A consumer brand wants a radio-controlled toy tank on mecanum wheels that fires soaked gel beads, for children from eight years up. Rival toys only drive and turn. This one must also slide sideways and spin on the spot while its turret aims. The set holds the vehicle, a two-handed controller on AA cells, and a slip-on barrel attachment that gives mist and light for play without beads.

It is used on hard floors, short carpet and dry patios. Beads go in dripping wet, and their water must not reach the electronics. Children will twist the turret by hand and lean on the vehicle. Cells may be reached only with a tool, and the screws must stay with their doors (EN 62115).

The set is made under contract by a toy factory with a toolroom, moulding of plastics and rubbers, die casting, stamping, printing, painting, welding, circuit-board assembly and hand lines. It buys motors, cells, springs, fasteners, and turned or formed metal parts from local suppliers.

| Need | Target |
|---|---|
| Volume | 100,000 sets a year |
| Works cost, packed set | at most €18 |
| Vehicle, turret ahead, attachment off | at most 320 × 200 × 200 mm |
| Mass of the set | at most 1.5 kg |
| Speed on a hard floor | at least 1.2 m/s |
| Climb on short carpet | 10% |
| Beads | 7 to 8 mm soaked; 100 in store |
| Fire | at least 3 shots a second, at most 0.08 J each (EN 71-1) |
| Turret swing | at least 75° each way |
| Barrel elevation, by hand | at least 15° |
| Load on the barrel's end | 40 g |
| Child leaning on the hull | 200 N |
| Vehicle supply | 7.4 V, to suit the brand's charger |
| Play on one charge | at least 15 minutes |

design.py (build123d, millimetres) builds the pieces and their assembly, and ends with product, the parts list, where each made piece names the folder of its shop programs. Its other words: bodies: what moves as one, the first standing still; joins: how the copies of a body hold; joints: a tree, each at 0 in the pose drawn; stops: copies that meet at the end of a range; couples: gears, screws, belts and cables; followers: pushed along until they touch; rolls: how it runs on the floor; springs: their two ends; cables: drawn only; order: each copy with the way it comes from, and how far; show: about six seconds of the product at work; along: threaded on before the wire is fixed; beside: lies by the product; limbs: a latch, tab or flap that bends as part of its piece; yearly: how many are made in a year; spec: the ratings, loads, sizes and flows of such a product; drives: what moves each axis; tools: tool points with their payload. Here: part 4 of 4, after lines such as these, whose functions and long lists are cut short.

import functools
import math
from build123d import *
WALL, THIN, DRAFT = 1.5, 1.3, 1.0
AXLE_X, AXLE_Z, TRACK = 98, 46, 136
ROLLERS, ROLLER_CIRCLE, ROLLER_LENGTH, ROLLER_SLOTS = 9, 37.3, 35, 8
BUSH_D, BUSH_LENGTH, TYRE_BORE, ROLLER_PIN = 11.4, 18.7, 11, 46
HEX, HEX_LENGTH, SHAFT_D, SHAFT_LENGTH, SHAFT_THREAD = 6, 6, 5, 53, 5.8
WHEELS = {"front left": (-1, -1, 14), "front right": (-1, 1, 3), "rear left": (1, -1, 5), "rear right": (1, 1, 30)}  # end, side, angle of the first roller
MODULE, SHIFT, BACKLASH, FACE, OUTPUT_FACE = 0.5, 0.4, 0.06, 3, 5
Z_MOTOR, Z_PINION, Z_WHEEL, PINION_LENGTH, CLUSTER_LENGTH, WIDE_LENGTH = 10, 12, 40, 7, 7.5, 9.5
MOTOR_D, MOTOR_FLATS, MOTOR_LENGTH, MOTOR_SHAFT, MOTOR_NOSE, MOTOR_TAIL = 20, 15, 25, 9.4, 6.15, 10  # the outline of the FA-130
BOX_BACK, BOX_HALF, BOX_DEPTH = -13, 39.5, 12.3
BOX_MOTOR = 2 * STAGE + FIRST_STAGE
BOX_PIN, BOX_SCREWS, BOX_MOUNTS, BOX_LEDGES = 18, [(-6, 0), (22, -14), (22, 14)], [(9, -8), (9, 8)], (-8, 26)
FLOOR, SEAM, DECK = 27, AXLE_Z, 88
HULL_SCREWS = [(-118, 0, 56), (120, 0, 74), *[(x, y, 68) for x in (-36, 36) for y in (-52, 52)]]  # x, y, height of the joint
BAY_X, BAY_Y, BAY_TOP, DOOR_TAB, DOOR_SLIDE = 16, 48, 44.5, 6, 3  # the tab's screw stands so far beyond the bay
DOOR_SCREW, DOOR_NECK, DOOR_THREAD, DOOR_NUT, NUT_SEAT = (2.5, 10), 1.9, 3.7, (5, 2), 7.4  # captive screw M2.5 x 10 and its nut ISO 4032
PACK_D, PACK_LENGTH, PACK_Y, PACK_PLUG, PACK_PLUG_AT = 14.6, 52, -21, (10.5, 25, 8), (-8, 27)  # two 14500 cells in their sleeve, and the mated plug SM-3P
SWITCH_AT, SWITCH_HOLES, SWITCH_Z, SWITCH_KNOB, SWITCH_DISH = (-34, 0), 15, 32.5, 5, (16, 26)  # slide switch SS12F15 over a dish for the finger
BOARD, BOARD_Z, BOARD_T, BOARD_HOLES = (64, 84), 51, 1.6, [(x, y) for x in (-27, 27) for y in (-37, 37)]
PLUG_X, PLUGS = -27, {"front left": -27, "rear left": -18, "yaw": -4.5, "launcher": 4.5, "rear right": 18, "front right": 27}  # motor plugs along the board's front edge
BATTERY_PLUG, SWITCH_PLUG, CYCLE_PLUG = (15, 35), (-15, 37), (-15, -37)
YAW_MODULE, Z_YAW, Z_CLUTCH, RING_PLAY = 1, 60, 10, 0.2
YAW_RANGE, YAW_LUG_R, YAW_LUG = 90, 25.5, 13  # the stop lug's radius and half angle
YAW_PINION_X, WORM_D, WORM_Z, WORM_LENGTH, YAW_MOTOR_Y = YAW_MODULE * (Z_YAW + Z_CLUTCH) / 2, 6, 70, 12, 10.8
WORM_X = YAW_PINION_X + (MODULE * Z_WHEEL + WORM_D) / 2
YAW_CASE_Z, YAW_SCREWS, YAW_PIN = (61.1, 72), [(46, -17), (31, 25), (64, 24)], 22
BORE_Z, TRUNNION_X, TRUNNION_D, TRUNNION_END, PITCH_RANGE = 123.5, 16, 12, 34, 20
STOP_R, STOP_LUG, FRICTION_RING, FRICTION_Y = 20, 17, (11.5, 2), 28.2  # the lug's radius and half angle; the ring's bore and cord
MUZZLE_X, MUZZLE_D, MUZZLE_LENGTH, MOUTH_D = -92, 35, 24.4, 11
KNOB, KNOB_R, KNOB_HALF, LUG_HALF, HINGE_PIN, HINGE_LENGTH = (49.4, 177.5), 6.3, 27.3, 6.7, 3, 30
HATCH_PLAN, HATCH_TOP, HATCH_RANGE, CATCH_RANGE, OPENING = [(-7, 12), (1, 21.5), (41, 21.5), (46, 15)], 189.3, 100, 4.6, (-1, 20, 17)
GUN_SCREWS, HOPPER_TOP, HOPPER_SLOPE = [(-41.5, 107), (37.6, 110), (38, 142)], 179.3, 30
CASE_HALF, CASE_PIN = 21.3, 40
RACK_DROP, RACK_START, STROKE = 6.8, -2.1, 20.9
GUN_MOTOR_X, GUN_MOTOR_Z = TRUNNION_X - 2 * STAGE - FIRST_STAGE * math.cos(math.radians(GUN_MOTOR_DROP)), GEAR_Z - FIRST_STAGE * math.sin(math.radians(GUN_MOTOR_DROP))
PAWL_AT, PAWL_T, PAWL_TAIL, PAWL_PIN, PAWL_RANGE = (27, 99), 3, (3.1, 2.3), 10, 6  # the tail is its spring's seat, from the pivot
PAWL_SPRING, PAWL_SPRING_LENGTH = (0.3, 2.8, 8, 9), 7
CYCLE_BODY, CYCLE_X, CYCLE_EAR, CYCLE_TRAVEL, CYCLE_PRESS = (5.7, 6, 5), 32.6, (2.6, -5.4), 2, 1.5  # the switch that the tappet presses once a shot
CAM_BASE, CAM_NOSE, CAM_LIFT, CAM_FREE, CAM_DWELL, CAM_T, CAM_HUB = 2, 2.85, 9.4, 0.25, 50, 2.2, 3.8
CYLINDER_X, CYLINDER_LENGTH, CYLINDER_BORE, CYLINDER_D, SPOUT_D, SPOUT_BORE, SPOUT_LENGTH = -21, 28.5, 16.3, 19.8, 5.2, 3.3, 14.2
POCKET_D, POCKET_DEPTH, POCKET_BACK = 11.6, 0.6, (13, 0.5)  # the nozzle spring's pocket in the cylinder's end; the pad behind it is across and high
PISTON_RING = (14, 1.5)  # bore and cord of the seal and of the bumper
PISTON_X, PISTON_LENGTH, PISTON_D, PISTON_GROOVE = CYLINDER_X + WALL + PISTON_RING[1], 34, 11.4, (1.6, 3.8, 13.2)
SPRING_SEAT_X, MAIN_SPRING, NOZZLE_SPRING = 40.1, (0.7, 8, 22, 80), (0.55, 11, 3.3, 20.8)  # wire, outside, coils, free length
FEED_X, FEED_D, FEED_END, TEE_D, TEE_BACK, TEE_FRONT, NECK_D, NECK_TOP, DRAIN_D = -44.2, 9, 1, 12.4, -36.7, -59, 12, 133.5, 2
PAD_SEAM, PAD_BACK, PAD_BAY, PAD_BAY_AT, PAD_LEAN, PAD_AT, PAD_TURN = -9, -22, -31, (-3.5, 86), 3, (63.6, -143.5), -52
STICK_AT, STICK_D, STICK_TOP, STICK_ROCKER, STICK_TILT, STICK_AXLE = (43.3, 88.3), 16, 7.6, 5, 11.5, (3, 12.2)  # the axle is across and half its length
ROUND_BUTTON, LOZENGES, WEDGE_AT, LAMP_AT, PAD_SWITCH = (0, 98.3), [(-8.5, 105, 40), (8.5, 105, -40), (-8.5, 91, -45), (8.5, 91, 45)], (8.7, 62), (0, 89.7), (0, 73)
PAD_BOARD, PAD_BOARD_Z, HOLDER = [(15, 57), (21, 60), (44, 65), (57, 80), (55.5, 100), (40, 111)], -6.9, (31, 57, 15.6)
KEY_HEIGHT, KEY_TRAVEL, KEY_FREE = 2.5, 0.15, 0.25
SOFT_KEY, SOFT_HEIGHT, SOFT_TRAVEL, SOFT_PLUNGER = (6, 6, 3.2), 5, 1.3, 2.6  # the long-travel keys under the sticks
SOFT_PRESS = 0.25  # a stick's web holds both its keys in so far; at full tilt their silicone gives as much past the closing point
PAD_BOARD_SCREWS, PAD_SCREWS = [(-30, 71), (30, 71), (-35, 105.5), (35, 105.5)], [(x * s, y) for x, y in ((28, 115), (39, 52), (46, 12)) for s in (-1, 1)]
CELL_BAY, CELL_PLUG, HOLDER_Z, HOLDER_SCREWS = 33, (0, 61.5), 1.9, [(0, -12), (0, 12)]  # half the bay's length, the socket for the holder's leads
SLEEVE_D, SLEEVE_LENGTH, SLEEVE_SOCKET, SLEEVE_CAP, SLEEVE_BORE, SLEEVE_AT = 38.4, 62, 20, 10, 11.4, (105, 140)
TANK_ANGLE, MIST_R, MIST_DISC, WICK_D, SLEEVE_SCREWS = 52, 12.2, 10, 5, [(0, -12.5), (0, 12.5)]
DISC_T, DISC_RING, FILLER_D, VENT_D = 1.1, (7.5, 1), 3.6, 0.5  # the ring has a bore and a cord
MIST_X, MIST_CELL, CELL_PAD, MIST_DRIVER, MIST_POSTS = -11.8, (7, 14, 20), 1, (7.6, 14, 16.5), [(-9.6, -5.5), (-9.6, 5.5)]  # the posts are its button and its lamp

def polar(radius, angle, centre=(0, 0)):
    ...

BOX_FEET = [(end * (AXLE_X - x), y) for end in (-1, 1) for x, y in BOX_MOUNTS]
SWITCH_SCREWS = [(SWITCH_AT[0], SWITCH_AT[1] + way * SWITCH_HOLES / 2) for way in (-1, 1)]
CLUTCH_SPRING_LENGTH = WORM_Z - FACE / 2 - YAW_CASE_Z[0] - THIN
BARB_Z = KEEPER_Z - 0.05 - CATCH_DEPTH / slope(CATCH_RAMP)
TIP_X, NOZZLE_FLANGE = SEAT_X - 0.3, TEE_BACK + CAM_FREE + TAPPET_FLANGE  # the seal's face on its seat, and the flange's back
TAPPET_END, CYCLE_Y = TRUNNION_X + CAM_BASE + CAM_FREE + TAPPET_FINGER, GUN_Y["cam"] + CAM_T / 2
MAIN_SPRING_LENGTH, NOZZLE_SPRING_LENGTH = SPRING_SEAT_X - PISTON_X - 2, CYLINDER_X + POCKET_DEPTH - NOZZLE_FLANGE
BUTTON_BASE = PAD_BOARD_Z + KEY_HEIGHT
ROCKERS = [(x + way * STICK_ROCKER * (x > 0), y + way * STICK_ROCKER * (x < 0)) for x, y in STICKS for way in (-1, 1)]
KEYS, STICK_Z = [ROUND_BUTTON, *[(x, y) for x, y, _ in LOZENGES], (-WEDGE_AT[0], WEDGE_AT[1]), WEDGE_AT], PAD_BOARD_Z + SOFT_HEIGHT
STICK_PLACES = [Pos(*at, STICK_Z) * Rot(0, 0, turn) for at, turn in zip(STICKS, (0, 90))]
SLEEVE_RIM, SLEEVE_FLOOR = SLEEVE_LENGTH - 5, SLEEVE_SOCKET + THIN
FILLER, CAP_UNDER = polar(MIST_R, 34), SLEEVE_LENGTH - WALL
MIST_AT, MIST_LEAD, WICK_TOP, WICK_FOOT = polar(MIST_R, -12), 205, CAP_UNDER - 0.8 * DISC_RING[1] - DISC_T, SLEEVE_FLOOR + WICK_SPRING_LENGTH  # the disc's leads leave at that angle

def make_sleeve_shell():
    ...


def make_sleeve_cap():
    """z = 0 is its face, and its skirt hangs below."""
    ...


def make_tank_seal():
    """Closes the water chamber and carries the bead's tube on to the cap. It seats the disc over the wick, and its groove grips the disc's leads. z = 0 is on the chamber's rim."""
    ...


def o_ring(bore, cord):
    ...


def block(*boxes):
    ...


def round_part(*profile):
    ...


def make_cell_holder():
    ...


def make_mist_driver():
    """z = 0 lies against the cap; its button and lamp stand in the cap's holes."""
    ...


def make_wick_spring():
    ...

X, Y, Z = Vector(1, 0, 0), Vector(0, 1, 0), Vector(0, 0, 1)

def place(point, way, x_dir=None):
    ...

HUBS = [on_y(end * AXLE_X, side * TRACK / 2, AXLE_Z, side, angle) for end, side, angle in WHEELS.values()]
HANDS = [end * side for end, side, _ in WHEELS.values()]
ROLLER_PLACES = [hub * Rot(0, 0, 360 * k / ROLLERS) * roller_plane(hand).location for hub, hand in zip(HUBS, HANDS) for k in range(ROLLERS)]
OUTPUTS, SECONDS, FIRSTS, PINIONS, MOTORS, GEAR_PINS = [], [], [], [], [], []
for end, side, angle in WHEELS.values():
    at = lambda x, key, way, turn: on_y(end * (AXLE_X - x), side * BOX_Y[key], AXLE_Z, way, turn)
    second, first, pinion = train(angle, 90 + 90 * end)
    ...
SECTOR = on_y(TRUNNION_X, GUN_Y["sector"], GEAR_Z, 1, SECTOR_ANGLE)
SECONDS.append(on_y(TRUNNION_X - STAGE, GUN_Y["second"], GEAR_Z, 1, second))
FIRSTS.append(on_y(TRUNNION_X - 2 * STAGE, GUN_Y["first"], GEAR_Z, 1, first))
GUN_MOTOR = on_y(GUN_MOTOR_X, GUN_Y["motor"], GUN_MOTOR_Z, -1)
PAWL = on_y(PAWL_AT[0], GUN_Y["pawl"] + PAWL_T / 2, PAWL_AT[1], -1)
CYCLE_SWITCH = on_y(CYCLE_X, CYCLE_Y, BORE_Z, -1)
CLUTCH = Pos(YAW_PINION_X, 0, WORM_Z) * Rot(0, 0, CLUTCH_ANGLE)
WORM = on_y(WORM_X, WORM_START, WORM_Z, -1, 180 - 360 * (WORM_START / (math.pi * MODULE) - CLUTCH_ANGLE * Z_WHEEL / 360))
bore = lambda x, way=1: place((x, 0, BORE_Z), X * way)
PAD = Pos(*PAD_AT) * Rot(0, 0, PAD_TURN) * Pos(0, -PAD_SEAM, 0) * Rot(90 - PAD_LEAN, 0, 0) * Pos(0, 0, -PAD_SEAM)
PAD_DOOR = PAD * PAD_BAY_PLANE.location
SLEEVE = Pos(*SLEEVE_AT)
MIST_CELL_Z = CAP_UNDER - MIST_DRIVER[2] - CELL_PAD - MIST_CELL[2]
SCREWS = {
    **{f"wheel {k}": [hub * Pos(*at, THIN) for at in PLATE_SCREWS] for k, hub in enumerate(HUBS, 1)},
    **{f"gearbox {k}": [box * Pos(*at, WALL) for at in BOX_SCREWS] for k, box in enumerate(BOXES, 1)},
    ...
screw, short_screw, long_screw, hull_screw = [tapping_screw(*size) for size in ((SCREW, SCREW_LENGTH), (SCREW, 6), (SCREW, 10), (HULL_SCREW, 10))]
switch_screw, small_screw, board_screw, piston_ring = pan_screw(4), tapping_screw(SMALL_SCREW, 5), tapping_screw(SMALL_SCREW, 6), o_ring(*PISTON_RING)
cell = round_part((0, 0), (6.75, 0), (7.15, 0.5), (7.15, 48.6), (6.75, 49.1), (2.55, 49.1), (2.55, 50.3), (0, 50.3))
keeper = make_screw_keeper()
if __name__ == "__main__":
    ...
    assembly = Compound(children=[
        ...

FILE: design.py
        PAD * Pos(*LAMP_AT, PAD_BOARD_Z) * round_part((0, 0), (1.9, 0), (1.9, 2.6), (1.5, 2.6), (1.5, 5.3), (1, 6.4), (0, 6.8)),  # Lamp-1
        PAD_DOOR * Pos(0, 0, HOLDER_Z) * make_cell_holder(),  # Cell holder-1
        *[PAD_DOOR * place((way * 7.25, way * 25.15, HOLDER_Z + 7.4), Y * -way) * cell for way in (-1, 1)],  # Cell
        SLEEVE * make_sleeve_shell(),  # Sleeve shell-1
        SLEEVE * Pos(0, 0, SLEEVE_LENGTH) * make_sleeve_cap(),  # Sleeve cap-1
        *[SLEEVE * Pos(*at, SLEEVE_SOCKET + 0.3) * keeper for at in SLEEVE_SCREWS],  # Screw keeper
        SLEEVE * Pos(0, 0, SLEEVE_RIM) * make_tank_seal(),  # Tank seal-1
        SLEEVE * Pos(*MIST_AT, WICK_TOP) * round_part((0, 0), (MIST_DISC / 2, 0), (MIST_DISC / 2, DISC_T), (2, DISC_T), (2, 0.2), (0, 0.2)),  # Mist disc-1
        SLEEVE * Pos(*MIST_AT, (WICK_TOP + DISC_T + CAP_UNDER) / 2) * o_ring(*DISC_RING),  # Disc ring-1
        SLEEVE * Pos(*MIST_AT, WICK_FOOT) * round_part((0, 0), (WICK_D / 2, 0), (WICK_D / 2, WICK_TOP - WICK_FOOT), (0, WICK_TOP - WICK_FOOT)),  # Wick-1
        SLEEVE * Pos(*MIST_AT, SLEEVE_FLOOR) * make_wick_spring(),  # Wick spring-1
        SLEEVE * Pos(*FILLER, SLEEVE_LENGTH) * round_part((VENT_D / 2, -6), (FILLER_D / 2 - 0.2, -6), (FILLER_D / 2 + 0.2, -5.2), (FILLER_D / 2 + 0.2, 0), (3, 0), (3, 0.8), (VENT_D / 2, 0.8)),  # Filler plug-1
        SLEEVE * Pos(0, 0, CAP_UNDER) * make_mist_driver(),  # Mist driver-1
        SLEEVE * Pos(MIST_X, 0, MIST_CELL_Z) * block((*MIST_CELL[:2], 0, MIST_CELL[2])),  # Mist cell-1
        SLEEVE * Pos(MIST_X, 0, MIST_CELL_Z + MIST_CELL[2]) * block((*MIST_CELL[:2], 0, CELL_PAD)),  # Cell pad-1
        *[at * screw for places in SCREWS.values() for at in places],  # Screw
        *[Pos(*at, AXLE_Z - BOX_DEPTH + THIN) * short_screw for at in BOX_FEET],  # Short screw
        *[PAD * place((*at, PAD_BOARD_Z - BOARD_T), -Z) * board_screw for at in PAD_BOARD_SCREWS],  # Board screw
        *[place((x, 2 * WALL, z), Y) * long_screw for x, z in GUN_SCREWS],  # Gun screw
        *[place((x, y, z - WALL), -Z) * hull_screw for x, y, z in HULL_SCREWS],  # Hull screw
        *[place((*at, SWITCH_Z - WALL), -Z) * switch_screw for at in SWITCH_SCREWS],  # Switch screw
        *[at * small_screw for at in [CYCLE_SWITCH * Pos(*CYCLE_EAR, 1 - CYCLE_BODY[2] / 2), *[PAD_DOOR * place((*at, HOLDER_Z + HOLDER[2] - 1), -Z) for at in HOLDER_SCREWS]]],  # Small screw
    ])


def copies(name, count, start=1):
    return [f"{name}-{k}" for k in range(start, start + count)]


def screws(key):
    before = list(SCREWS)[:list(SCREWS).index(key)]
    return copies("Screw", len(SCREWS[key]), 1 + sum(len(SCREWS[name]) for name in before))


def spot(location, *offset):
    return [round(v, 3) for v in (location * Pos(*offset or (0, 0, 0))).position]


def heading(location, sign=1):
    return [round(sign * v, 5) for v in Plane(location).z_dir]


def put(names, way=None, travel=40, **more):
    return {"put": names if isinstance(names, list) else [names], **({"from": list(way), "travel": travel} if way else {}), **more}


def group(name, *steps):
    return {"group": name, "steps": list(steps)}


def hinge(name, on, location, axis=Y, **more):
    return {"name": name, "type": "hinge", "on": on, "moves": name, "at": spot(location), "axis": list(axis), **more}


BLACK, GREY, DARK, WHITE, YELLOW, IVORY = "#2b2b2d plastic", "#9b9e9d plastic", "#4b4d4e plastic", "#e4e2dc plastic", "#c2b214 plastic", "#eeeae0 plastic"
POM, NYLON = "acetal (POM)", "PA6"
MADE = {
    ("ABS", BLACK): ["Lower hull", "Upper hull", "Battery door", "Cell door", "Gearbox tray", "Gearbox lid", "Roller bush", "Hub cap", "Yaw case", "Turret shell left", "Turret shell right",
                     "Gun shell left", "Gun shell right", "Launcher case left", "Launcher case right", "Sleeve shell", "Sleeve cap", "Screw keeper"],
    ("ABS", GREY): ["Side panel", "Outer plate A", "Outer plate B", "Inner plate A", "Inner plate B", "Pod", "Drum left", "Drum right", "Muzzle", "Hatch", "Cylinder", "T-piece"],
    ("ABS", DARK): ["Controller panel", "Grip", "Stick", "Round button", "Lozenge button", "Wedge button"],
    ("ABS", WHITE): ["Controller front", "Controller back"],
    (POM, IVORY): ["Motor pinion", "Cluster gear", "Wide cluster gear", "Output gear", "Worm", "Clutch pinion", "Sector gear", "Spring guide", "Tappet"],
    (POM, BLACK): ["Turret ring"], (NYLON, IVORY): ["Worm wheel", "Yaw gear", "Piston", "Feed cam", "Pawl"],
    ("TPE", YELLOW): ["Roller tyre"], ("PP", IVORY): ["Hopper"], ("silicone", "white rubber"): ["Tank seal", "Nozzle seal", "Spout seal"],
    ("bolt steel 23MnB4", "zinc steel"): ["Output shaft"], ("aluminium 6063-T6", "aluminium"): ["Barrel"],
    ("spring steel", "steel"): ["Main spring"], ("stainless steel 304", "steel"): ["Nozzle spring", "Clutch spring", "Pawl spring", "Wick spring"], ("FR4", "green plastic"): ["Main board", "Controller board"],
}
MOTOR_WINDINGS = {"Motor": (14000, 1.4), "Launcher motor": (14000, 2.2), "Yaw motor": (3000, 0.4)}  # rpm unloaded, A stalled
KEY, STICK_KEY = "tact switch PTS810, 4.2 x 3.2 x 2.5", "tact switch with silicone dome, 6 x 6 x 5, travel 1.3, 1.6 N"
CYCLE = "push detector switch with mounting ear, travel 2, 0.3 N"
pieces = {name: {"folder": name.lower().replace(" ", "_").replace("-", "_"), "material": material, "finish": finish} for (material, finish), names in MADE.items() for name in names}
pieces["Output shaft"]["threads"] = [{"male": False, "d": 2, "pitch": 0.4, "from": [0, 0, SHAFT_LENGTH], "to": [0, 0, SHAFT_LENGTH - SHAFT_THREAD]}]
for name in ("Lower hull", "Controller back"):  # their collars are heat-staked over the doors' nuts
    pieces[name]["set"] = True
for name, (rpm, amps) in MOTOR_WINDINGS.items():
    motor = f"130-size brushed DC motor 7.4 V {rpm} rpm, {amps} A stalled, with knurled shaft, suppression capacitor and PTC"
    pieces.update({f"{name} can": {"bought": motor, "material": "steel", "finish": "zinc steel", "grams": 16}, f"{name} rotor": {"bought": motor, "material": "steel", "finish": "steel"}})
pieces.update({
    "Battery pack": {"bought": "lithium-ion battery pack 2S 14500, 7.4 V 600 mAh, with protection and thermistor", "finish": "#a5d84a plastic", "grams": 42},
    "Battery plug": {"bought": "three-pole keyed plug and socket SM-3P, 3 A, mated", "finish": "black plastic", "grams": 1.4},
    "Power switch": {"bought": "slide switch SS12F15, 50 V 0.5 A", "finish": "steel", "grams": 1.5,
                     "threads": [{"male": False, "d": 2, "pitch": 0.4, "from": [0, y - SWITCH_AT[1], 0], "to": [0, y - SWITCH_AT[1], 1.5]} for _, y in SWITCH_SCREWS]},
    "Door screw": {"bought": "captive pan head screw M2.5 x 10 with waisted shank", "material": "steel", "finish": "zinc steel", "grams": 0.45,
                   "threads": [{"male": True, "d": DOOR_SCREW[0], "pitch": 0.45, "from": [0, 0, DOOR_THREAD - DOOR_SCREW[1]], "to": [0, 0, -DOOR_SCREW[1]]}]},
    "Door washer": {"bought": "self-retaining washer for captive screws M2.5, polyamide, 5 x 0.5", "material": "PA6", "finish": "white plastic", "grams": 0.01, "flexible": True}, "Door nut": {"bought": "ISO4032 M2.5"},
    "Pawl pin": {"bought": f"round head grooved pin ISO 8746, 2 x {PAWL_PIN}", "material": "steel", "finish": "zinc steel", "grams": 0.3},
    "Cycle switch": {"bought": CYCLE, "finish": "black plastic", "grams": 0.3}, "Cycle plunger": {"bought": CYCLE, "finish": "white plastic", "grams": 0.02},
    "Roller pin": {"bought": f"ISO2338 2x{ROLLER_PIN}"}, "Gear pin": {"bought": f"ISO2338 2x{BOX_PIN}"}, "Clutch pin": {"bought": f"ISO2338 2x{YAW_PIN}"}, "Launcher pin": {"bought": f"ISO2338 2x{CASE_PIN}"},
    "Hinge pin": {"bought": f"ISO2338 {HINGE_PIN}x{HINGE_LENGTH}"},
    "Friction ring": {"bought": "ORING {}x{}".format(*FRICTION_RING)},  # nitrile of 70 Shore, fitted dry
    **{name: {"bought": "ORING {}x{}".format(*PISTON_RING)} for name in ("Piston seal", "Piston bumper")},  # nitrile, greased
    "Disc ring": {"bought": "ORING {}x{}".format(*DISC_RING), "material": "silicone"},
    "Screw": {"bought": "TAPPING 2.3x8"}, "Short screw": {"bought": "TAPPING 2.3x6"}, "Gun screw": {"bought": "TAPPING 2.3x10"}, "Hull screw": {"bought": "TAPPING 2.6x10"},
    "Switch screw": {"bought": "ISO7045 M2x4"}, "Small screw": {"bought": "TAPPING 2x5"}, "Board screw": {"bought": "TAPPING 2x6"},
    "Wheel screw": {"bought": "ISO7045 M2x8", "finish": "blackened steel"},  # bought with a locking patch on its thread
    "Key switch": {"bought": KEY, "finish": "steel", "grams": 0.1}, "Key plunger": {"bought": KEY, "finish": "black plastic", "grams": 0.02},
    "Stick key": {"bought": STICK_KEY, "finish": "black plastic", "grams": 0.2}, "Stick plunger": {"bought": STICK_KEY, "finish": "grey plastic", "grams": 0.02},
    "Controller switch": {"bought": "slide switch SS12D00", "finish": "black plastic", "grams": 0.5},
    "Lamp": {"bought": "red lamp, light-emitting diode 3 mm on a spacer", "finish": "#b01820 plastic", "grams": 0.2},
    "Cell holder": {"bought": "battery holder 2 x AA with contacts, leads and PH plug", "finish": "black plastic", "grams": 7}, "Cell": {"bought": "CELL AA"},
    "Mist disc": {"bought": "ultrasonic atomiser disc 10 mm, 1.5 W", "finish": "steel", "grams": 0.4}, "Wick": {"bought": "cotton wick 5 mm", "material": "felt", "finish": "white felt", "grams": 0.2},
    "Filler plug": {"bought": "silicone plug 4 mm with breather hole", "material": "silicone", "finish": "black rubber", "grams": 0.1},
    "Mist driver": {"bought": "atomiser driver module 3.7 V with charger, button, lamp and micro-USB socket", "finish": "black plastic", "grams": 4},
    "Cell pad": {"bought": "double-sided foam tape, 1 thick", "material": "foam", "finish": "white foam", "grams": 0.01},
    "Mist cell": {"bought": "lithium-polymer cell 701420, 3.7 V 150 mAh, with protection and thermistor", "finish": "aluminium", "grams": 4},
})

TURN, FIRST_TURN, DRIVE_OFF = Z_WHEEL / Z_PINION, Z_WHEEL / Z_MOTOR, 200
bodies, joints, joins, couples, drives, order, tyres = {"hull": []}, [], [], [], [], [], []


def gear_train(k, name, on, last, last_copy, motor, at, **rating):
    """A motor with pinion k and two cluster gears, which follow the joint last."""
    first, second, can, rotor = f"Cluster gear-{k}", f"Wide cluster gear-{k}", motor.format("can"), motor.format("rotor")
    bodies.update({f"{name} second": [second], f"{name} first": [first], f"{name} motor": [rotor, f"Motor pinion-{k}"]})
    joints.extend(hinge(f"{name} {part}", on, where) for part, where in (("second", SECONDS[k - 1]), ("first", FIRSTS[k - 1]), ("motor", at)))
    joins.append([f"Motor pinion-{k}", rotor, "press"])
    couples.extend([{"follows": f"{name} second", "drive": last, "ratio": -TURN, "between": [second, last_copy]},
                    {"follows": f"{name} first", "drive": f"{name} second", "ratio": -TURN, "between": [first, second]},
                    {"follows": f"{name} motor", "drive": f"{name} first", "ratio": -FIRST_TURN, "between": [f"Motor pinion-{k}", first]}])
    drives.append({"joint": last, "by": [can, rotor], **rating})
    order.append(group(f"motor {k}", put([can, rotor]), put(f"Motor pinion-{k}", heading(at), 15)))

for k, (name, hub, hand) in enumerate(zip(WHEELS, HUBS, HANDS), 1):
    plate, wheel, numbers = f"plate {'A' if hand > 0 else 'B'}-{HANDS[:k].count(hand)}", f"{name} wheel", range((k - 1) * ROLLERS + 1, k * ROLLERS + 1)
    bodies[wheel] = [f"Outer {plate}", f"Inner {plate}", f"Hub cap-{k}", f"Wheel screw-{k}", f"Output shaft-{k}", f"Output gear-{k}", *screws(f"wheel {k}"), *[f"Roller pin-{n}" for n in numbers]]
    joints.append(hinge(wheel, "hull", hub))
    joins.append([f"Output gear-{k}", f"Output shaft-{k}", "press"])
    tyres.append([wheel, *[f"Roller tyre-{n}" for n in numbers]])
    for n in numbers:
        at, bushes = ROLLER_PLACES[n - 1], copies("Roller bush", 2, 2 * n - 1)
        bodies[f"roller {n}"] = [f"Roller tyre-{n}", *bushes]
        joints.append(hinge(f"roller {n}", wheel, at, heading(at)))
        joins.extend([bush_name, f"Roller tyre-{n}", "press"] for bush_name in bushes)
        order.append(group(f"roller {n}", put(f"Roller tyre-{n}"), put(bushes[0], heading(at), 22), put(bushes[1], heading(at, -1), 22), put(f"Roller pin-{n}", heading(at), 45)))
    order.append(group(wheel, put(f"Inner {plate}"), *[put(f"@roller {n}", heading(ROLLER_PLACES[n - 1]), 45) for n in numbers], put(f"Outer {plate}", heading(hub), 30), put(screws(f"wheel {k}"), heading(hub), 30)))
    gear_train(k, name, "hull", wheel, f"Output gear-{k}", f"Motor {{}}-{k}", MOTORS[k - 1], rated=0.05, peak=0.18, speed=1750)  # 5.9 mN m stalled, through 44.4:1 at 70%
    order += [group(f"shaft {k}", put(f"Output shaft-{k}"), put(f"Output gear-{k}", heading(hub, -1), 20)),
              group(f"second {k}", put(f"Wide cluster gear-{k}"), put(f"Gear pin-{2 * k - 1}", Y, 20)), group(f"first {k}", put(f"Cluster gear-{k}"), put(f"Gear pin-{2 * k}", Y, 20)),
              group(f"train {k}", put(f"@shaft {k}"), put(f"@second {k}", heading(hub), 15), put(f"@first {k}", heading(hub), 15), put(f"@motor {k}", heading(hub, -1), 15))]
for k in (1, 2):
    order.append(group(f"gearbox {k}", put(f"Gearbox tray-{k}"), put(f"@train {2 * k - 1}", Z, 25), put(f"@train {2 * k}", Z, 25), put(f"Gearbox lid-{k}", Z, 20), put(screws(f"gearbox {k}"), Z, 25)))

bodies.update({
    "turret": ["Turret shell left-1", "Turret shell right-1", "Turret ring-1", "Yaw gear-1", "Pod-1", "Pod-2", "Drum left-1", "Drum right-1", "Friction ring-1", "Friction ring-2",
               *screws("ring"), *screws("side 1"), *screws("side 2"), *screws("turret")],
    "clutch": ["Clutch pinion-1", "Worm wheel-1"],
    "worm": ["Worm-1", "Yaw motor rotor-1"],
    "gun": ["Gun shell left-1", "Gun shell right-1", "Muzzle-1", "Hopper-1", "Launcher case left-1", "Launcher case right-1", "Launcher motor can-1", "Cylinder-1", "Main spring-1", "Spring guide-1",
            "Nozzle spring-1", "Piston bumper-1", "T-piece-1", "Barrel-1", "Hinge pin-1", "Pawl pin-1", "Pawl spring-1", "Cycle switch-1", "Small screw-1", *copies("Launcher pin", 3), *copies("Gun screw", 3), *screws("launcher")],
    "hatch": ["Hatch-1"], "sector": ["Sector gear-1", "Feed cam-1"], "piston": ["Piston-1", "Piston seal-1"], "nozzle": ["Tappet-1", "Nozzle seal-1", "Spout seal-1"],
    "pawl": ["Pawl-1"], "cycle switch": ["Cycle plunger-1"],
})
joints += [
    {**hinge("turret", "hull", Pos(0, 0, DECK), Z, range=[-YAW_RANGE, YAW_RANGE]), "name": "yaw"}, hinge("clutch", "hull", CLUTCH, Z), hinge("worm", "hull", WORM),
    {**hinge("gun", "turret", bore(TRUNNION_X), range=[0, PITCH_RANGE], holds_by=["Friction ring-1", "Gun shell left-1"]), "name": "pitch"},
    hinge("hatch", "gun", Pos(KNOB[0], 0, KNOB[1]), range=[0, HATCH_RANGE], after={"catch": CATCH_RANGE}, holds_by="hand"), hinge("sector", "gun", SECTOR),
    {"name": "piston", "type": "slide", "on": "gun", "moves": "piston", "at": spot(bore(PISTON_X)), "axis": list(X), "range": [0, STROKE]},
    {"name": "nozzle", "type": "slide", "on": "gun", "moves": "nozzle", "at": spot(bore(TEE_BACK)), "axis": list(X), "range": [0, CAM_LIFT]},
    hinge("pawl", "gun", PAWL, -Y, range=[0, PAWL_RANGE]),
    {"name": "cycle switch", "type": "slide", "on": "gun", "moves": "cycle switch", "at": spot(CYCLE_SWITCH), "axis": list(X), "range": [0, CYCLE_TRAVEL]},
]
gear_train(5, "launcher", "gun", "sector", "Sector gear-1", "Launcher motor {}-1", GUN_MOTOR, rated=0.1, peak=0.3, speed=1500)  # 9.9 mN m stalled; the end of cocking takes 0.15 N m
couples += [{"follows": "clutch", "drive": "yaw", "ratio": -Z_YAW / Z_CLUTCH, "between": ["Clutch pinion-1", "Yaw gear-1"]},
            {"follows": "worm", "drive": "clutch", "ratio": -Z_WHEEL, "between": ["Worm-1", "Worm wheel-1"]}]
drives.append({"joint": "yaw", "by": ["Yaw motor can-1", "Yaw motor rotor-1"], "rated": 0.1, "peak": 0.18, "speed": 60})
joins += [["Worm-1", "Yaw motor rotor-1", "press"], ["Nozzle seal-1", "Tappet-1", "press"], ["Piston bumper-1", "Cylinder-1", "press"], ["Barrel-1", "T-piece-1", "glue"],
          ["Spout seal-1", "Tappet-1", "press"], ["Pawl pin-1", "Launcher case left-1", "press"], ["Lower hull-1", "Door nut-1", "stake"], ["Controller back-1", "Door nut-2", "stake"],
          *[[f"Door washer-{k}", f"Door screw-{k}", "press"] for k in (1, 2)],
          *[[name, "Sleeve shell-1", "press"] for name in copies("Screw keeper", 2)],
          ["Filler plug-1", "Tank seal-1", "press"], ["Mist driver-1", "Sleeve cap-1", "glue"], ["Cell pad-1", "Mist driver-1", "glue"], ["Mist cell-1", "Cell pad-1", "glue"],
          *[[name, "Controller board-1", "solder"] for name in [*copies("Key switch", len(KEYS)), *copies("Stick key", len(ROCKERS)), "Controller switch-1", "Lamp-1"]]]

FACING, BEHIND = heading(PAD), heading(PAD, -1)
BUTTONS = ["Round button-1", *copies("Lozenge button", len(LOZENGES)), *copies("Wedge button", 2)]
door_path = lambda plane: [[round(v, 3) for v in plane.y_dir * DOOR_SLIDE], [round(v, 3) for v in plane.z_dir * -15]]
order += [
    group("piston", put("Piston-1"), put("Piston seal-1", -X, 10)),
    group("barrel", put("T-piece-1"), put("Barrel-1", -X, 15)),
    group("nozzle", put("Tappet-1"), put("Nozzle seal-1", -X, 10), put("Spout seal-1", X, 10)),
    group("air unit", put("Cylinder-1"), put("Piston bumper-1", X, 35), put("@piston", X, 30), put("Nozzle spring-1", -X, 20), put("@nozzle", -X, 65), put("@barrel", -X, 20)),
    group("right case", put("Launcher case right-1"), put(["Cycle switch-1", "Cycle plunger-1"], -Y, 25), put("Small screw-1", -Y, 25)),
    group("launcher", put("Launcher case left-1"), put(copies("Launcher pin", 3), Y, 45), put("Cluster gear-5", Y, 45), put("Wide cluster gear-5", Y, 45), put("Sector gear-1", Y, 45), put("@motor 5", Y, 45),
          put("Pawl-1", Y, 20), put("Pawl pin-1", Y, 20), put("Pawl spring-1", Y, 20), put("@air unit", Y, 40), put("Feed cam-1", Y, 20), put("@right case", Y, 45), put(screws("launcher"), Y, 25),
          put("Main spring-1", X, 65), put("Spring guide-1", X, 35, turn={"at": spot(bore(SPRING_SEAT_X)), "axis": list(X), "angle": 90})),
    group("gun core", put("@launcher"), put("Hopper-1", Z, 25), put("Muzzle-1", -X, 20)),
    group("gun", put("Gun shell left-1"), put("@gun core", Y, 55), put("Hinge pin-1", Y, 35), put("Hatch-1", Y, 55), put("Gun shell right-1", Y, 40), put(copies("Gun screw", 3), Y, 40)),
    *[group(f"{side} cheek", put(f"Turret shell {side}-1"), put(f"Pod-{k}", way, 15), put(f"Drum {side}-1", way, 15), put(screws(f"side {k}"), -way, 45)) for k, side, way in ((1, "left", -Y), (2, "right", Y))],
    group("turret", put("@gun"), put("Friction ring-1", -Y, 15), put("Friction ring-2", Y, 15), put("@left cheek", -Y, 50), put("Turret ring-1", Y, 60), put("@right cheek", Y, 50), put(screws("turret"), Y, 50)),
    group("yaw motor", put(["Yaw motor can-1", "Yaw motor rotor-1"]), put("Worm-1", -Y, 15)),
    group("yaw drive", put("Yaw case-1"), put("@yaw motor", Z, 20), put("Clutch pin-1", Z, 20), put("Clutch spring-1", Z, 25), put("Worm wheel-1", Z, 25), put("Clutch pinion-1", Z, 25)),
    group("top", put("Upper hull-1"), put("@turret", Z, 20), put("Yaw gear-1", -Z, 45), put(screws("ring"), -Z, 45), put("@yaw drive", -Z, 45), put(screws("yaw case"), -Z, 35)),
    put("Lower hull-1"), put("Door nut-1", Z, 20), put(["@gearbox 1"], Z, 50), put(["@gearbox 2"], Z, 50), put(copies("Short screw", 4), Z, 45), put("Power switch-1", Z, 45), put(copies("Switch screw", 2), -Z, 15),
    put("Main board-1", Z, 30), put(screws("board"), Z, 30), put(["Side panel-1", "Side panel-2"], Z, 45), put("@top", Z, 50), put(copies("Hull screw", len(HULL_SCREWS)), -Z, 60),
    *[step for k, (name, hub) in enumerate(zip(WHEELS, HUBS), 1) for step in (put(f"@{name} wheel", heading(hub), 30), put(f"Hub cap-{k}", heading(hub), 25), put(f"Wheel screw-{k}", heading(hub), 35))],
    put(["Battery pack-1", "Battery plug-1"], -Z, 25), group("battery door", put("Battery door-1"), put("Door washer-1", Z, 5)),
    put("@battery door", path=door_path(Plane.XY)), put("Door screw-1", -Z, 15),
    group("keys", put("Controller board-1"), *[put([f"Key switch-{k}", f"Key plunger-{k}"], FACING, 10) for k in range(1, len(KEYS) + 1)],
          *[put([f"Stick key-{k}", f"Stick plunger-{k}"], FACING, 10) for k in range(1, len(ROCKERS) + 1)], put(["Controller switch-1", "Lamp-1"], FACING, 10)),
    group("back", put("Controller back-1"), put("Door nut-2", FACING, 20), put("Cell holder-1", BEHIND, 25), put(copies("Small screw", 2, 2), BEHIND, 25)),  # its plug goes in before it is shut
    group("cell door", put("Cell door-1"), put("Door washer-2", FACING, 5)),
    group("controller", put("Controller front-1"), put("Controller panel-1", BEHIND, 20), put([*BUTTONS, "Stick-1", "Stick-2"], BEHIND, 25),
          put("@keys", BEHIND, 20), put(copies("Board screw", 4), BEHIND, 15), put(["Grip-1", "Grip-2"], BEHIND, 20), put("@back", BEHIND, 20), put(screws("controller"), BEHIND, 30),
          put(["Cell-1"], BEHIND, 25), put(["Cell-2"], BEHIND, 25), put("@cell door", path=door_path(Plane(PAD_DOOR))), put("Door screw-2", BEHIND, 15)),
    put("@controller", FACING, 60),
    group("sleeve cap", put("Sleeve cap-1"), put("Mist driver-1", -Z, 15), put("Cell pad-1", -Z, 15), put("Mist cell-1", -Z, 15), put("Disc ring-1", -Z, 10), put("Mist disc-1", -Z, 10), put("Tank seal-1", -Z, 45)),  # all that is wired rides on the cap
    group("sleeve", put("Sleeve shell-1"), put("Wick spring-1", Z, 45), put("Wick-1", Z, 35), put("@sleeve cap", Z, 45),
          put(screws("sleeve"), -Z, 60), put(copies("Screw keeper", 2), -Z, 25), put("Filler plug-1", Z, 10)),
    put("@sleeve", Z, 70),
]
bodies["controller"] = ["Controller front-1", "Controller back-1", "Controller panel-1", "Grip-1", "Grip-2", "Controller board-1", *copies("Key switch", len(KEYS)), "Controller switch-1", "Lamp-1",
                        "Cell holder-1", "Cell-1", "Cell-2", "Cell door-1", "Door screw-2", "Door washer-2", "Door nut-2", *copies("Stick key", len(ROCKERS)), *copies("Small screw", 2, 2),
                        *copies("Board screw", 4), *screws("controller")]
bodies["sleeve"] = ["Sleeve shell-1", "Sleeve cap-1", "Tank seal-1", "Mist disc-1", "Disc ring-1", "Wick-1", "Wick spring-1", "Filler plug-1", "Mist driver-1", "Cell pad-1", "Mist cell-1", *copies("Screw keeper", 2), *screws("sleeve")]
joints += [{"name": name, "type": "slide", "loose": True, "on": "hull", "moves": name, "at": spot(at), "axis": list(axis), "range": [0, DRIVE_OFF]}
           for name, at, axis in (("controller", PAD, (*polar(1, -27), 0)), ("sleeve", SLEEVE, X))]

followers, stops = [], []
for k, (at, button) in enumerate(zip(KEYS, BUTTONS), 1):
    pushed = {"type": "slide", "on": "controller", "at": spot(PAD, *at, BUTTON_BASE), "axis": BEHIND, "range": [0, KEY_TRAVEL]}
    bodies.update({f"key {k}": [f"Key plunger-{k}"], f"button {k}": [button]})
    joints += [{"name": f"key {k}", "moves": f"key {k}", **pushed}, {"name": f"button {k}", "moves": f"button {k}", **pushed, "range": [-KEY_FREE, KEY_TRAVEL], "holds_by": "hand"}]
    followers.append({"joint": f"key {k}", "between": [f"Key plunger-{k}", button], "toward": -1})
    stops += [{"joint": f"button {k}", "at": -KEY_FREE, "between": [button, "Controller front-1" if "Wedge" in button else "Controller panel-1"]},
              {"joint": f"button {k}", "at": KEY_TRAVEL, "between": [button, f"Key plunger-{k}"]}]
for k, at in enumerate(STICK_PLACES, 1):
    bodies[f"stick {k}"] = [f"Stick-{k}"]
    joints.append(hinge(f"stick {k}", "controller", PAD * at, Plane(PAD * at).x_dir, range=[-STICK_TILT, STICK_TILT], holds_by="hand"))
    stops += [{"joint": f"stick {k}", "at": way * STICK_TILT, "between": [f"Stick-{k}", "Controller board-1"]} for way in (-1, 1)]
for k, at in enumerate(ROCKERS, 1):
    bodies[f"stick key {k}"] = [f"Stick plunger-{k}"]
    joints.append({"name": f"stick key {k}", "type": "slide", "on": "controller", "moves": f"stick key {k}", "at": spot(PAD, *at, STICK_Z), "axis": BEHIND, "range": [-SOFT_PRESS, SOFT_TRAVEL]})
    followers.append({"joint": f"stick key {k}", "between": [f"Stick plunger-{k}", f"Stick-{(k + 1) // 2}"], "toward": -1})


def leads(d, way, apart=(0.8, 0.8, 0.8), body="hull", at=Location(), colours=("red", "black")):
    """Leads side by side along a way of points, with its corners rounded. A point may name its own body first."""
    way = [(p[0], Vector(p[1:])) if isinstance(p[0], str) else (body, Vector(p)) for p in way]
    runs = [(b - a).normalized() for (_, a), (_, b) in zip(way, way[1:])]
    through = [(*way[0], runs[0])]
    for (on, corner), before, after in zip(way[1:], runs, runs[1:]):
        reach = 3.4 * d * math.tan(math.radians(before.get_angle(after) / 2))
        through += [(on, corner - before * reach, before), (on, corner + after * reach, after)]
    through.append((*way[-1], runs[-1]))
    turn = Rot(*at.orientation)
    shifts = [Vector(apart) * ((len(colours) - 1) / 2 - k) for k in range(len(colours))]
    return [{"d": d, "finish": f"{colour} rubber", "through": [[on, spot(at, *(p + shift)), spot(turn, *run)] for on, p, run in through]} for colour, shift in zip(colours, shifts)]


# Rails. Pack: 7.4 V, 6 A peak, through plug SM-3P and J1, the 3 A resettable fuse F1 and the transistor Q1, which the power switch on J2 opens: all drives stop with it.
# The pack's white lead is for the charger, and ends in the plug.
# VM, 7.4 V behind Q1, 3 A at most: six bridges of AO3400A and AO3401A transistors, 4 A each, with a BSS138 to drive each high side. +3V3, 50 mA from U3: processor U1, radio U2 and current amplifier U4.
# The processor reads the pack's current at the shunt R4 and chops the bridges at 20 kHz to hold it to the plug's 3 A, the launcher first. Any two wheels get their stall torque, all four 73% of it.
# Motors, on 26 AWG leads: front left on J3, rear left on J4, rear right on J7 and front right on J8, 1.4 A stalled; yaw on J5, 0.4 A; launcher on J6, 2.2 A.
# The cycle switch, 3.3 V on J9, counts the shots and times each turn; after the last one a short reverse pulse brakes the launcher, with the piston forward and the throat shut.
# Controller: 3 V, 30 mA from two AA cells through J1 and its slide switch. Mist sleeve: 3.7 V, 0.5 A from its own cell to the driver, which feeds the disc with 1.5 W.
# On both boards each pair ends in a keyed JST plug: PH for 2 A, XH for the launcher, VH for the pack; the leads are drawn to the top of its socket
# The sleeve's leads are soldered to its driver, on the open cap.
PLUG_TOP, LOOM_Z, TERMINAL_X, UNDER_BOARD = BOARD_Z + BOARD_T + 6, 66, AXLE_X - BOX_MOTOR - MOTOR_FLATS / 2, 48.4
plugged = lambda name: [(PLUG_X, PLUGS[name], LOOM_Z), (PLUG_X, PLUGS[name], PLUG_TOP)]
plug_x, plug_ends, pack_lead_z, bay_lead_z = PACK_PLUG_AT[0], [PACK_PLUG_AT[1] + way * PACK_PLUG[1] / 2 for way in (-1, 1)], FLOOR + 6.7, BAY_TOP - 2
cell_socket, disc_lead_z, side_of_cell = PAD_BOARD_Z - BOARD_T - 6, CAP_UNDER - 0.3, MIST_CELL[1] / 2
cables = [
    *leads(1.2, [(x, y, pack_lead_z) for x, y in ((11.5, PACK_Y + PACK_LENGTH / 2), (11.5, 30), (2.5, 30), (2.5, 9.5), (plug_x, 9.5), (plug_x, plug_ends[0]))], (0, 0, 1.3), colours=("red", "white", "black")),
    *leads(1.2, [(plug_x, plug_ends[1], pack_lead_z), (plug_x, 44.5, pack_lead_z), (plug_x, 44.5, bay_lead_z), (plug_x, 16, bay_lead_z), (3, 16, bay_lead_z), (3, 44, bay_lead_z), (3, 44, 70),
                 (*BATTERY_PLUG, 70), (*BATTERY_PLUG, PLUG_TOP + 4.9)], (1.3, 0, 0)),
    *leads(1, [(*SWITCH_AT, SWITCH_Z + 5.5), (*SWITCH_AT, 44.5), (-21, 24, 44.5), (-21, 47, 44.5), (SWITCH_PLUG[0], 47, LOOM_Z), (*SWITCH_PLUG, LOOM_Z), (*SWITCH_PLUG, PLUG_TOP)]),
    *leads(1, [(WORM_X - 9.2, 33, WORM_Z + 3.9), (24, 33, WORM_Z + 3.9), (10, -12, 70), *plugged("yaw")]),
    *leads(1, [("gun", GUN_MOTOR_X + 9.7, 3, GUN_MOTOR_Z - 2.4), ("gun", -5.8, 3, GUN_MOTOR_Z - 2.4), ("gun", -5.8, 3, 92), ("turret", 0, 0, 85), (0, 0, 72), (12, 0, LOOM_Z), (12, 12, LOOM_Z), (-12, 12, LOOM_Z),
               *plugged("launcher")], (0, 1.2, 0.5)),
    *leads(0.8, [*[("gun", *at) for at in ((34, CYCLE_Y + CYCLE_BODY[2] / 2, 125.5), (34, 17.4, 125.5), (25, 17.4, 125.5), (25, 17.4, 97.4), (-5.8, 17.4, 96.6), (-5.8, 6, 96.6), (-5.8, 6, 91.5))],
                 ("turret", -2, 3, 85), (-2, 3, 72), (10, -8, LOOM_Z), (10, -20, LOOM_Z), (*CYCLE_PLUG, LOOM_Z), (*CYCLE_PLUG, PLUG_TOP)], (0.2, 0.9, 0.5)),
    *leads(1, [(23.5, 86, PAD_BAY + HOLDER_Z + HOLDER[2]), (23.5, 86, -10), (23.5, CELL_PLUG[1], -10), (23.5, CELL_PLUG[1], cell_socket - 4), (*CELL_PLUG, cell_socket - 4), (*CELL_PLUG, cell_socket)],
           (-1.1, -0.6, 0), "controller", PAD),
    *leads(0.5, [(*at, disc_lead_z) for at in (polar(MIST_DISC / 2, MIST_LEAD, MIST_AT), polar(10.5, MIST_LEAD, MIST_AT), (-3, -8.6), (-8, -5))], (0, 0.55, 0), "sleeve", SLEEVE),
    *leads(0.8, [(MIST_X, y, MIST_CELL_Z + z) for y, z in ((side_of_cell, 17), (side_of_cell + 3.5, 17), (side_of_cell + 3.5, 25), (side_of_cell, 25))], (1.5, 0, 0), "sleeve", SLEEVE),
]
for name, (end, side, _) in WHEELS.items():
    terminal, y = (end * TERMINAL_X, side * 6, AXLE_Z), PLUGS[name]
    way = [(-43, side * 6, AXLE_Z), (-43, y, LOOM_Z)] if end < 0 else [(44, side * 6, AXLE_Z), (30, side * 11, UNDER_BOARD), (-37, side * 11, UNDER_BOARD), (-37, y, LOOM_Z)]
    cables += leads(1, [terminal, *way, *plugged(name)], (0, 0.9, 0.9))

product = {
    "name": "Radio-controlled gel-bead tank on mecanum wheels",
    "yearly": 100000,
    "pieces": pieces, "bodies": bodies, "joins": joins, "joints": joints, "couples": couples, "drives": drives,
    "followers": [*followers, {"joint": "piston", "between": ["Piston-1", "Sector gear-1"], "toward": -1}, {"joint": "nozzle", "between": ["Tappet-1", "Feed cam-1"], "toward": -1},
                  {"joint": "pawl", "between": ["Pawl-1", "Sector gear-1"], "toward": -1}, {"joint": "cycle switch", "between": ["Cycle plunger-1", "Tappet-1"], "toward": -1}],
    "limbs": [{"name": "catch", "of": "Hatch-1", "box": [[OPENING[0] - 0.8, -3.1, BARB_Z - 2.5], [OPENING[0] + 1.9, 3.1, HATCH_TOP - WALL - 0.1]], "at": [OPENING[0] + 1, 0, HATCH_TOP - WALL], "axis": [0, -1, 0], "range": [0, CATCH_RANGE]}],
    "stops": stops + [{"joint": "pitch", "at": at, "between": ["Gun shell left-1", "Turret shell left-1"]} for at in (0, PITCH_RANGE)]
    + [{"joint": "yaw", "at": at, "between": ["Yaw gear-1", "Upper hull-1"]} for at in (-YAW_RANGE, YAW_RANGE)]
    + [{"joint": "hatch", "at": at, "between": ["Hatch-1", "Gun shell left-1"]} for at in (0, HATCH_RANGE)]
    + [{"joint": "piston", "at": 0, "between": ["Piston-1", "Piston bumper-1"]}, {"joint": "nozzle", "at": 0, "between": ["Nozzle seal-1", "T-piece-1"]}],
    "springs": [{"copy": "Main spring-1", "from": ["gun", spot(bore(SPRING_SEAT_X))], "to": ["piston", spot(bore(SPRING_SEAT_X - MAIN_SPRING_LENGTH))]},
                {"copy": "Nozzle spring-1", "from": ["gun", spot(bore(CYLINDER_X + POCKET_DEPTH))], "to": ["nozzle", spot(bore(NOZZLE_FLANGE))]},
                {"copy": "Pawl spring-1", "from": ["gun", spot(PAWL, PAWL_TAIL[0], PAWL_TAIL[1] + PAWL_SPRING_LENGTH, 0)], "to": ["pawl", spot(PAWL, *PAWL_TAIL, 0)]},
                {"copy": "Clutch spring-1", "from": ["hull", spot(CLUTCH, 0, 0, -FACE / 2 - CLUTCH_SPRING_LENGTH)], "to": ["clutch", spot(CLUTCH, 0, 0, -FACE / 2)]}],
    "rolls": {"along": [-1, 0, 0], "wheels": tyres},
    "tools": [{"on": "Muzzle-1", "at": spot(bore(MUZZLE_X)), "payload_kg": 0.04}],  # the sleeve, filled with water
    "cables": cables, "order": order, "beside": ["Controller front-1", "Controller back-1", "Sleeve shell-1"],
    "show": [{"move": {"roll": DRIVE_OFF, "controller": DRIVE_OFF, "sleeve": DRIVE_OFF}, "seconds": 1.5}, {"move": {"yaw": -50, "pitch": 15}, "seconds": 1}, {"move": {"sector": 720}, "seconds": 1.5, "steady": True},
             {"move": {"yaw": 50, "pitch": 5}, "seconds": 1.5}, {"move": {"catch": CATCH_RANGE}, "seconds": 0.2}, {"move": {"hatch": 90}, "seconds": 0.8}],
    "spec": {"grams": 1100, "volts": 7.4},
}
